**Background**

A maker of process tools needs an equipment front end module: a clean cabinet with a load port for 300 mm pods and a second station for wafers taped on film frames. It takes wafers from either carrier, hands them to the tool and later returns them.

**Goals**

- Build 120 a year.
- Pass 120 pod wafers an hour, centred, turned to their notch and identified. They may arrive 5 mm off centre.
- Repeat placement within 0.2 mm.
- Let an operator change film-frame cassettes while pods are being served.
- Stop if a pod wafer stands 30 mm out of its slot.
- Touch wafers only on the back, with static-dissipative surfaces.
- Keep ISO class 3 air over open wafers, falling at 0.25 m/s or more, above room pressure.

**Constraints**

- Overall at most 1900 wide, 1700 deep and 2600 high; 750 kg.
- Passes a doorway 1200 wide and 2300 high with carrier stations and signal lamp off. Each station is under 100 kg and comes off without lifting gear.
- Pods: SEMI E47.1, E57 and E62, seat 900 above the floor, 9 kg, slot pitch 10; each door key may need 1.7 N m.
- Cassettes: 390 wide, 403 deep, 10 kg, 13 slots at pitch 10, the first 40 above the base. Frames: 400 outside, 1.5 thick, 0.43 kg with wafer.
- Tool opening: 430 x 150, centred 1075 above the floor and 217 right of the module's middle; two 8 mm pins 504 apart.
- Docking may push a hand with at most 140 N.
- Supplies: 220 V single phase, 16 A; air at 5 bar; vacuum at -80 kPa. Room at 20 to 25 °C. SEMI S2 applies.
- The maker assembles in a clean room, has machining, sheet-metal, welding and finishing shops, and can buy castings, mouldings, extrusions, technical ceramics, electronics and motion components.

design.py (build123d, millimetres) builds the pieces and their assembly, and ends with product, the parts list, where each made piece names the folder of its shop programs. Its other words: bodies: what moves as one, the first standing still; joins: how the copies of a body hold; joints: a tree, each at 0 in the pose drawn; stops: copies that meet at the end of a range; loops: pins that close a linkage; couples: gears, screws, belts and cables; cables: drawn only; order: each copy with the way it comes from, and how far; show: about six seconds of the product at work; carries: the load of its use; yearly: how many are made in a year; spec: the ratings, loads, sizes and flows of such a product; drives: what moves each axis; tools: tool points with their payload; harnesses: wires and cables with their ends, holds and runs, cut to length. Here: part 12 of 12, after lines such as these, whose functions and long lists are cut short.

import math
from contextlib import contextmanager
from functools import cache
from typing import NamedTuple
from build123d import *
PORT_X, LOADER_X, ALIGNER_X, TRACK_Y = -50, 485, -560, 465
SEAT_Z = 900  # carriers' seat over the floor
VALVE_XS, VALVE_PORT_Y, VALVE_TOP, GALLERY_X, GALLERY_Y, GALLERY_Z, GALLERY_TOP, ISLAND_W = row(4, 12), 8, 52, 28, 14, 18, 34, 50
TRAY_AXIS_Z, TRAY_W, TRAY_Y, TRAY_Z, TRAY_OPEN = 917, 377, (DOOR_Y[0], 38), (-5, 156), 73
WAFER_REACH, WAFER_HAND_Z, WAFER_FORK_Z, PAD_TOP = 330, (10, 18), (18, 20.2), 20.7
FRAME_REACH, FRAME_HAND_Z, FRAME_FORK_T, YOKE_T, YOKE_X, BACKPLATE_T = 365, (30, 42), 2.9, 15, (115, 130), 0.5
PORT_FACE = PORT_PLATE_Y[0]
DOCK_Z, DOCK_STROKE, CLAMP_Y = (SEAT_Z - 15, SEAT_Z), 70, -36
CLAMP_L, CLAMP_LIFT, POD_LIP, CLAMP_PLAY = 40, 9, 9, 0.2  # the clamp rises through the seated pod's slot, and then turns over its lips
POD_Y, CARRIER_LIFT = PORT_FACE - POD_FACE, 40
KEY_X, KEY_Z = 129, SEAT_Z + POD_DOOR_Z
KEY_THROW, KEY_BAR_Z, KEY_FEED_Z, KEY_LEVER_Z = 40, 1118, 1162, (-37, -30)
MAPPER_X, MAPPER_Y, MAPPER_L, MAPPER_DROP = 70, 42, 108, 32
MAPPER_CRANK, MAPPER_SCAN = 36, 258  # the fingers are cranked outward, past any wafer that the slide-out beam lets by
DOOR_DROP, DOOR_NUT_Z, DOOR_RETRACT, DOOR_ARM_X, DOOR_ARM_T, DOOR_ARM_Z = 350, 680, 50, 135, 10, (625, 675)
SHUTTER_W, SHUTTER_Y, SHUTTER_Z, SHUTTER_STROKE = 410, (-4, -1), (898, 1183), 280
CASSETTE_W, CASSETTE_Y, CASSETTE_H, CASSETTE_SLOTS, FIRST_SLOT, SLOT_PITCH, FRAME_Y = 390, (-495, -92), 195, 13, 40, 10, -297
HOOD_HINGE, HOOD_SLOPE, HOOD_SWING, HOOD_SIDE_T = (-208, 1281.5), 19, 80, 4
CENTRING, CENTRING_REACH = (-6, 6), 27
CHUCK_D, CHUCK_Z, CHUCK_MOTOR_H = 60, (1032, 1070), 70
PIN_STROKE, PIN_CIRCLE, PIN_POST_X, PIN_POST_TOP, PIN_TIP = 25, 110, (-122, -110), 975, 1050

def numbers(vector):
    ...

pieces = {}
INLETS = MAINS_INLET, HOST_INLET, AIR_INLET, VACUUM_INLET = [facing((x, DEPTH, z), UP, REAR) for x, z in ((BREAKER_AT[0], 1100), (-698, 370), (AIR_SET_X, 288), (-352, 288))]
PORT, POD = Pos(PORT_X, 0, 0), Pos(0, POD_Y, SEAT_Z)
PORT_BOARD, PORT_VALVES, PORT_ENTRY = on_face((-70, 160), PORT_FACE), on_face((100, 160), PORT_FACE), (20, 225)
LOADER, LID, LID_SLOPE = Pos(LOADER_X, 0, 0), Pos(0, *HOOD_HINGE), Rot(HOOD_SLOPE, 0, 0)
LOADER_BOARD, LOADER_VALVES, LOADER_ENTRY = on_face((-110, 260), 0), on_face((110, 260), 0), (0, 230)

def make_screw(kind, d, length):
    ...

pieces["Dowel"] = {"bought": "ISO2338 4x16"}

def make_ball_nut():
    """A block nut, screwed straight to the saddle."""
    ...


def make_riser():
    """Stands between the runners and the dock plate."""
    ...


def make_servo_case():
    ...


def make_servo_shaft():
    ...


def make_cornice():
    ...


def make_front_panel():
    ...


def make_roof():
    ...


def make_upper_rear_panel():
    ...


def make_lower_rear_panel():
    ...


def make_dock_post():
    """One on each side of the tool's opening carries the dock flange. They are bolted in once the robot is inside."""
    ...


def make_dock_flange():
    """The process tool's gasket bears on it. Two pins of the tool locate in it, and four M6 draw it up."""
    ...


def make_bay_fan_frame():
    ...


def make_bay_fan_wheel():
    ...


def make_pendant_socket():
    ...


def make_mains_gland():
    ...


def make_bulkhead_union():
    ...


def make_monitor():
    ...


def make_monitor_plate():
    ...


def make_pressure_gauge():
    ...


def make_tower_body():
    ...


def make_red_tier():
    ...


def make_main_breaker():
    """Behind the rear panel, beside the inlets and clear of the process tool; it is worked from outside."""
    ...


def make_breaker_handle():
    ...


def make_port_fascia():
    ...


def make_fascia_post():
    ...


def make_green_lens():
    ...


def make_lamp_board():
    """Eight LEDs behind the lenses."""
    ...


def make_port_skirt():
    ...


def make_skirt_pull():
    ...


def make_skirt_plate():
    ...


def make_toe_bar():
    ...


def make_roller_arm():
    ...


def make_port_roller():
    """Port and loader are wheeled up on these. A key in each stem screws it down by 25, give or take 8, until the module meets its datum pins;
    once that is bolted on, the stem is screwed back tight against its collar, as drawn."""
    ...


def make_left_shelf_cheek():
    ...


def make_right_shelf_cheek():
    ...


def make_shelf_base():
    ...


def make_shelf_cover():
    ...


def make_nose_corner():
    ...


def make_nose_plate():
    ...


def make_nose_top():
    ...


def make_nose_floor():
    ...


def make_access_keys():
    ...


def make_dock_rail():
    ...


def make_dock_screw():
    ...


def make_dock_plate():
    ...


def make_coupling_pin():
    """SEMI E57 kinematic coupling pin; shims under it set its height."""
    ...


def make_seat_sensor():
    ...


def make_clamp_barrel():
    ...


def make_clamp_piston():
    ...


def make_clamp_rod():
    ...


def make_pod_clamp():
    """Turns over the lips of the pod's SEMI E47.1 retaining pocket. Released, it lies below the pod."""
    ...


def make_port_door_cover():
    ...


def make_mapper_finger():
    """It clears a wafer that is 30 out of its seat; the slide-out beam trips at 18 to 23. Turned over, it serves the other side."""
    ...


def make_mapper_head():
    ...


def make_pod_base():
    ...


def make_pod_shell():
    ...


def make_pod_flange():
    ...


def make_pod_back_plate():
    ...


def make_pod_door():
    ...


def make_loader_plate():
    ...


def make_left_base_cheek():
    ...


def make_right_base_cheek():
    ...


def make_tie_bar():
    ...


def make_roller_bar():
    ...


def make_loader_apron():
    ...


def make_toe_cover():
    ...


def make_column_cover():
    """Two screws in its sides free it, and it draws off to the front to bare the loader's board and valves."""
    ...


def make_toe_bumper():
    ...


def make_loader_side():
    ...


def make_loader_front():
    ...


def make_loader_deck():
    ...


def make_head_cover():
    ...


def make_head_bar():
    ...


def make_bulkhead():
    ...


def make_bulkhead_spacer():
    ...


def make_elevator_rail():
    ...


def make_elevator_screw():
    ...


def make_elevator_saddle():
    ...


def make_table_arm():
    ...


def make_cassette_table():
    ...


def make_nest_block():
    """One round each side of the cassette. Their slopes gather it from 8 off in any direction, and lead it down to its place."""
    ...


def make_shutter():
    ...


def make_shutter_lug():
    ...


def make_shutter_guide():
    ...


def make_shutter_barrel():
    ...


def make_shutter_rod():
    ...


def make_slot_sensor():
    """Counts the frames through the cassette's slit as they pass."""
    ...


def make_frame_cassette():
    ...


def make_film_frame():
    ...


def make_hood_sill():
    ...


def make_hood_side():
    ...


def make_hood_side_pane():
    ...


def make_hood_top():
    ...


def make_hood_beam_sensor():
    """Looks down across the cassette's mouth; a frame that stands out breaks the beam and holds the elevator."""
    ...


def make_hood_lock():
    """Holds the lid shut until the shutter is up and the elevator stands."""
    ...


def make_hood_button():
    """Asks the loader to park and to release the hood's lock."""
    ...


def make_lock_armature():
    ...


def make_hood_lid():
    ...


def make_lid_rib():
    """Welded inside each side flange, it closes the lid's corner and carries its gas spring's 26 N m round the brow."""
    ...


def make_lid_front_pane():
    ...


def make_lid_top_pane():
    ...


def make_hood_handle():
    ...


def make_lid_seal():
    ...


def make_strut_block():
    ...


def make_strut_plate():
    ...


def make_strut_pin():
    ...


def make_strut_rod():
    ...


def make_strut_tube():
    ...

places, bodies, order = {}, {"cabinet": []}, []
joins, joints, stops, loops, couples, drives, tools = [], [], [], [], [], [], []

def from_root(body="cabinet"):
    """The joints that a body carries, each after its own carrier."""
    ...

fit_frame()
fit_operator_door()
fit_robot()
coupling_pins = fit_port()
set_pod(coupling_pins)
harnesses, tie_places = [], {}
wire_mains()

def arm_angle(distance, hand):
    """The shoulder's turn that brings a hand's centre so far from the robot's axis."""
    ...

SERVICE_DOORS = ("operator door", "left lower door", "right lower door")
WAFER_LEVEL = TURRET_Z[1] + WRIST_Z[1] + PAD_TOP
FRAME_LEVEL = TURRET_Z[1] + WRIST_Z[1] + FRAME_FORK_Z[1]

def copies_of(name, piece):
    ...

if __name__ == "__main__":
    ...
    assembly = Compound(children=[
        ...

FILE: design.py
        *copies_of("Mapper finger", make_mapper_finger()),  # Mapper finger
        *copies_of("Mapper head", make_mapper_head()),  # Mapper head
        *copies_of("Shelf base", make_shelf_base()),  # Shelf base
        *copies_of("Dock rail", make_dock_rail()),  # Dock rail
        *copies_of("Dock screw", make_dock_screw()),  # Dock screw
        *copies_of("Dock nut", make_ball_nut()),  # Dock nut
        *copies_of("Dock servo case", make_servo_case()),  # Dock servo case
        *copies_of("Dock servo shaft", make_servo_shaft()),  # Dock servo shaft
        *copies_of("Riser", make_riser()),  # Riser
        *copies_of("Left shelf cheek", make_left_shelf_cheek()),  # Left shelf cheek
        *copies_of("Right shelf cheek", make_right_shelf_cheek()),  # Right shelf cheek
        *copies_of("Shelf cover", make_shelf_cover()),  # Shelf cover
        *copies_of("Nose plate", make_nose_plate()),  # Nose plate
        *copies_of("Nose top", make_nose_top()),  # Nose top
        *copies_of("Nose floor", make_nose_floor()),  # Nose floor
        *copies_of("Nose corner", make_nose_corner()),  # Nose corner
        *copies_of("Access keys", make_access_keys()),  # Access keys
        *copies_of("Dock plate", make_dock_plate()),  # Dock plate
        *copies_of("Coupling pin", make_coupling_pin()),  # Coupling pin
        *copies_of("Seat sensor", make_seat_sensor()),  # Seat sensor
        *copies_of("Clamp barrel", make_clamp_barrel()),  # Clamp barrel
        *copies_of("Clamp piston", make_clamp_piston()),  # Clamp piston
        *copies_of("Clamp rod", make_clamp_rod()),  # Clamp rod
        *copies_of("Pod clamp", make_pod_clamp()),  # Pod clamp
        *copies_of("Lamp board", make_lamp_board()),  # Lamp board
        *copies_of("Port door cover", make_port_door_cover()),  # Port door cover
        *copies_of("Toe bar", make_toe_bar()),  # Toe bar
        *copies_of("Roller arm", make_roller_arm()),  # Roller arm
        *copies_of("Port roller", make_port_roller()),  # Port roller
        *copies_of("Port skirt", make_port_skirt()),  # Port skirt
        *copies_of("Skirt pull", make_skirt_pull()),  # Skirt pull
        *copies_of("Skirt plate", make_skirt_plate()),  # Skirt plate
        *copies_of("Fascia post", make_fascia_post()),  # Fascia post
        *copies_of("Cap screw M8x20", make_screw("Cap", 8, 20)),  # Cap screw M8x20
        *copies_of("Port fascia", make_port_fascia()),  # Port fascia
        *copies_of("Green lens", make_green_lens()),  # Green lens
        *copies_of("Blue lens", make_green_lens()),  # Blue lens
        *copies_of("Yellow lens", make_green_lens()),  # Yellow lens
        *copies_of("Red lens", make_green_lens()),  # Red lens
        *copies_of("Loader plate", make_loader_plate()),  # Loader plate
        *copies_of("Shutter guide", make_shutter_guide()),  # Shutter guide
        *copies_of("Shutter barrel", make_shutter_barrel()),  # Shutter barrel
        *copies_of("Shutter rod", make_shutter_rod()),  # Shutter rod
        *copies_of("Shutter", make_shutter()),  # Shutter
        *copies_of("Shutter lug", make_shutter_lug()),  # Shutter lug
        *copies_of("Bulkhead spacer", make_bulkhead_spacer()),  # Bulkhead spacer
        *copies_of("Bulkhead", make_bulkhead()),  # Bulkhead
        *copies_of("Elevator rail", make_elevator_rail()),  # Elevator rail
        *copies_of("Elevator screw", make_elevator_screw()),  # Elevator screw
        *copies_of("Elevator nut", make_ball_nut()),  # Elevator nut
        *copies_of("Elevator saddle", make_elevator_saddle()),  # Elevator saddle
        *copies_of("Table arm", make_table_arm()),  # Table arm
        *copies_of("Cassette table", make_cassette_table()),  # Cassette table
        *copies_of("Nest block", make_nest_block()),  # Nest block
        *copies_of("Cap screw M6x60", make_screw("Cap", 6, 60)),  # Cap screw M6x60
        *copies_of("Left base cheek", make_left_base_cheek()),  # Left base cheek
        *copies_of("Tie bar", make_tie_bar()),  # Tie bar
        *copies_of("Roller bar", make_roller_bar()),  # Roller bar
        *copies_of("Right base cheek", make_right_base_cheek()),  # Right base cheek
        *copies_of("Button screw M6x20", make_screw("Button", 6, 20)),  # Button screw M6x20
        *copies_of("Black sunk screw M6x20", make_screw("Black sunk", 6, 20)),  # Black sunk screw M6x20
        *copies_of("Loader apron", make_loader_apron()),  # Loader apron
        *copies_of("Toe cover", make_toe_cover()),  # Toe cover
        *copies_of("Toe bumper", make_toe_bumper()),  # Toe bumper
        *copies_of("Loader front", make_loader_front()),  # Loader front
        *copies_of("Loader side", make_loader_side()),  # Loader side
        *copies_of("Loader deck", make_loader_deck()),  # Loader deck
        *copies_of("Hood lock", make_hood_lock()),  # Hood lock
        *copies_of("Hood button", make_hood_button()),  # Hood button
        *copies_of("Slot sensor", make_slot_sensor()),  # Slot sensor
        *copies_of("Head bar", make_head_bar()),  # Head bar
        *copies_of("Head cover", make_head_cover()),  # Head cover
        *copies_of("Frame cassette", make_frame_cassette()),  # Frame cassette
        *copies_of("Film frame", make_film_frame()),  # Film frame
        *copies_of("Hood top", make_hood_top()),  # Hood top
        *copies_of("Hood beam sensor", make_hood_beam_sensor()),  # Hood beam sensor
        *copies_of("Hood side", make_hood_side()),  # Hood side
        *copies_of("Hood side pane", make_hood_side_pane()),  # Hood side pane
        *copies_of("Hood sill", make_hood_sill()),  # Hood sill
        *copies_of("Strut block", make_strut_block()),  # Strut block
        *copies_of("Lid seal", make_lid_seal()),  # Lid seal
        *copies_of("Hood lid", make_hood_lid()),  # Hood lid
        *copies_of("Lid rib", make_lid_rib()),  # Lid rib
        *copies_of("Lid top pane", make_lid_top_pane()),  # Lid top pane
        *copies_of("Lid front pane", make_lid_front_pane()),  # Lid front pane
        *copies_of("Hood handle", make_hood_handle()),  # Hood handle
        *copies_of("Lock armature", make_lock_armature()),  # Lock armature
        *copies_of("Strut plate", make_strut_plate()),  # Strut plate
        *copies_of("Strut rod", make_strut_rod()),  # Strut rod
        *copies_of("Strut tube", make_strut_tube()),  # Strut tube
        *copies_of("Strut pin", make_strut_pin()),  # Strut pin
        *copies_of("Column cover", make_column_cover()),  # Column cover
        *copies_of("Cornice", make_cornice()),  # Cornice
        *copies_of("Front panel", make_front_panel()),  # Front panel
        *copies_of("Monitor plate", make_monitor_plate()),  # Monitor plate
        *copies_of("Monitor", make_monitor()),  # Monitor
        *copies_of("Pressure gauge", make_pressure_gauge()),  # Pressure gauge
        *copies_of("Roof", make_roof()),  # Roof
        *copies_of("Red tier", make_red_tier()),  # Red tier
        *copies_of("Yellow tier", make_red_tier()),  # Yellow tier
        *copies_of("Green tier", make_red_tier()),  # Green tier
        *copies_of("Tower body", make_tower_body()),  # Tower body
        *copies_of("Dock post", make_dock_post()),  # Dock post
        *copies_of("Upper rear panel", make_upper_rear_panel()),  # Upper rear panel
        *copies_of("Lower rear panel", make_lower_rear_panel()),  # Lower rear panel
        *copies_of("Bay fan frame", make_bay_fan_frame()),  # Bay fan frame
        *copies_of("Bay fan wheel", make_bay_fan_wheel()),  # Bay fan wheel
        *copies_of("Main breaker", make_main_breaker()),  # Main breaker
        *copies_of("Breaker handle", make_breaker_handle()),  # Breaker handle
        *copies_of("Mains gland", make_mains_gland()),  # Mains gland
        *copies_of("Host socket", make_pendant_socket()),  # Host socket
        *copies_of("Bulkhead union", make_bulkhead_union()),  # Bulkhead union
        *copies_of("Dock flange", make_dock_flange()),  # Dock flange
        *copies_of("Pod base", make_pod_base()),  # Pod base
        *copies_of("Pod shell", make_pod_shell()),  # Pod shell
        *copies_of("Pod flange", make_pod_flange()),  # Pod flange
        *copies_of("Pod back plate", make_pod_back_plate()),  # Pod back plate
        *copies_of("Pod door", make_pod_door()),  # Pod door
    ])

product = {
    "name": "Equipment front end module with pod port and film-frame loader",
    "yearly": 120,

    "pieces": pieces,
    "bodies": bodies,
    "joins": joins,
    "joints": from_root(),
    "stops": stops,
    "loops": loops,
    "couples": couples,
    "drives": drives,
    "tools": tools,
    "carries": [{"on": ["Dock plate-1"], "newtons": 90}, {"on": ["Cassette table-1"], "newtons": 100}],
    # Supplies
    #   Mains 220 V 16 A: rear gland, main switch Q0 worked from outside, filter, emergency-off contactor K3, four C6 breakers; 3x2.5 cable
    #     Only the 15 W supply G2 lies ahead of K3. It feeds K3's coil through the stop, off and on buttons, so the stop button kills every load
    #     1: two contactors in series, five amplifiers; track, lift, swing and both arms, 1.1 A each, by one cable for power, brake and feedback;
    #        all but the track's pass the energy chain to the robot's junction box. The column's fan runs with the lift's brake
    #     2: both filter fans, 1.6 A, by 3x0.75 cables; 3: the 24 V supply; 4: the amplifiers' control power
    #   24 V 30 A, loaded with 23 A: computer, robot controller with the bay's fan, monitor, I/O block, safety relay, light bar, ioniser, three control boards
    #     Motors of port and aligner, 5.5 A: a fuse of 6.3 A, K1 and K2. The loader's, 4 A: a fuse of 5 A and the safety relay's own contacts
    #     Safety relay, robot's zone (K1, K2, safe torque off, dump valve; manual reset): it drops on the stop button or the pendant's, on an open door,
    #       or when hood and shutter are both open. With the key at teach, the pendant's enabling switch stands in for the doors
    #     Safety relay, loader's zone (the elevator's supply; resets itself): it drops when the hood is open, and the robot and pod port work on
    #     I/O block: lamps, light button, tower, pressure transmitter, fan speed, the cabinet's valve island
    #     Port board: dock and door lift servos, key stepper, valve island, seat, key and cylinder switches, mapper, slide-out beam, access keys, lamp board
    #     Loader board: elevator servo, valve island, hood lock and its button, slide-out beam, seat, slot and cylinder switches
    #     Computer: monitor, keyboard, host, robot controller, and the wafer reader, which it powers
    #     Aligner board: x, y and chuck steppers, two home switches, edge sensor, cylinder switches
    #   Air 5 bar: rear union, regulator, three valve islands; door retract, shutter, lift pins by tube of 4, pod clamp and mappers by tube of 3
    #   Vacuum -80 kPa: rear union, valve islands; aligner chuck and both forks by tube of 4; within the arms and to the door's cups by tube of 3
    "cables": [],
    "harnesses": harnesses,
    "order": order,
    "show": [
        {"move": {"dock": -DOCK_STROKE, "pod door": -DOCK_STROKE, "tray": 90 - TRAY_OPEN}, "seconds": 0.3},
        {"move": {"dock": 0, "pod door": 0, "lift": SEAT_Z + 168 - WAFER_LEVEL}, "seconds": 0.4},
        {"move": {"clamp lift": CLAMP_LIFT}, "seconds": 0.2},
        {"move": {"pod clamp": 90, "left fan": 360, "right fan": 360, "bay fan": 360, "column fan": 360}, "seconds": 0.2},
        {"move": {"key bar": KEY_THROW}, "seconds": 0.2},
        {"move": {"door retract": DOOR_RETRACT}, "seconds": 0.3},
        {"move": {"door lift": -MAPPER_DROP}, "seconds": 0.2},
        {"move": {"left mapper": 90, "right mapper": 90}, "seconds": 0.2},
        {"move": {"door lift": -MAPPER_DROP - MAPPER_SCAN, "shutter": -SHUTTER_STROKE, "elevator": -8 * SLOT_PITCH}, "seconds": 0.6},
        {"move": {"left mapper": 0, "right mapper": 0}, "seconds": 0.2},
        {"move": {"door lift": -DOOR_DROP, "wafer arm": arm_angle(TRACK_Y - POD_Y, WAFER_REACH)}, "seconds": 0.5},
        {"move": {"wafer arm": 0}, "seconds": 0.4},
        {"move": {"swing": -90, "lift": CHUCK_Z[1] + 8 - WAFER_LEVEL, "lift pins": PIN_STROKE, "aligner x": CENTRING[1], "aligner y": CENTRING[0]}, "seconds": 0.4},
        {"move": {"lift pins": 0, "aligner x": 0, "aligner y": 0}, "seconds": 0.2},
        {"move": {"wafer arm": arm_angle(PORT_X - ALIGNER_X, WAFER_REACH), "chuck": 360}, "seconds": 0.4},
        {"move": {"wafer arm": 0}, "seconds": 0.4},
        {"move": {"swing": 0, "lift": SEAT_Z + FIRST_SLOT - 3 - FRAME_LEVEL}, "seconds": 0.4},
        {"move": {"track": LOADER_X - PORT_X}, "seconds": 0.5},
        {"move": {"frame arm": arm_angle(TRACK_Y - FRAME_Y, FRAME_REACH)}, "seconds": 0.5},
        {"move": {"frame arm": 0}, "seconds": 0.4},
        {"move": {"shutter": 0, "elevator": 0, "tray": -TRAY_OPEN, **{name + " lock": 90 for name in SERVICE_DOORS}}, "seconds": 0.4},
        {"move": {"hood": HOOD_SWING, **{name: 90 for name in SERVICE_DOORS}}, "seconds": 1.2},
    ],
    "spec": {
        "size": [1695, 1527, 2368],
        "grams": 640000,
        "volts": 220,
        "watts": 3520,
        "wafer": 300,
        "bar": 5,
        "flows": [{"of": "air", "bar": 5, "in": numbers((AIR_INLET * Pos(0, 0, 15)).position), "out": numbers((LOADER * LOADER_VALVES * Pos(0, GALLERY_Y, GALLERY_Z)).position), "bore": 4},
                  {"of": "vacuum", "bar": 0.8, "in": numbers((PORT * PORT_VALVES * Pos(0, -GALLERY_Y, GALLERY_Z)).position), "out": numbers((VACUUM_INLET * Pos(0, 0, 15)).position), "bore": 4}],
        "mates": [["Dock plate-1", "load port", [PORT_X, POD_Y, SEAT_Z], [0, 0, 1]],
                  ["Port door-1", "port door", [PORT_X, PORT_FACE, KEY_Z], [0, -1, 0]],
                  ["Monitor plate-1", "VESA 100"], ["Fine filter-1", "FFU"]],
    },
}
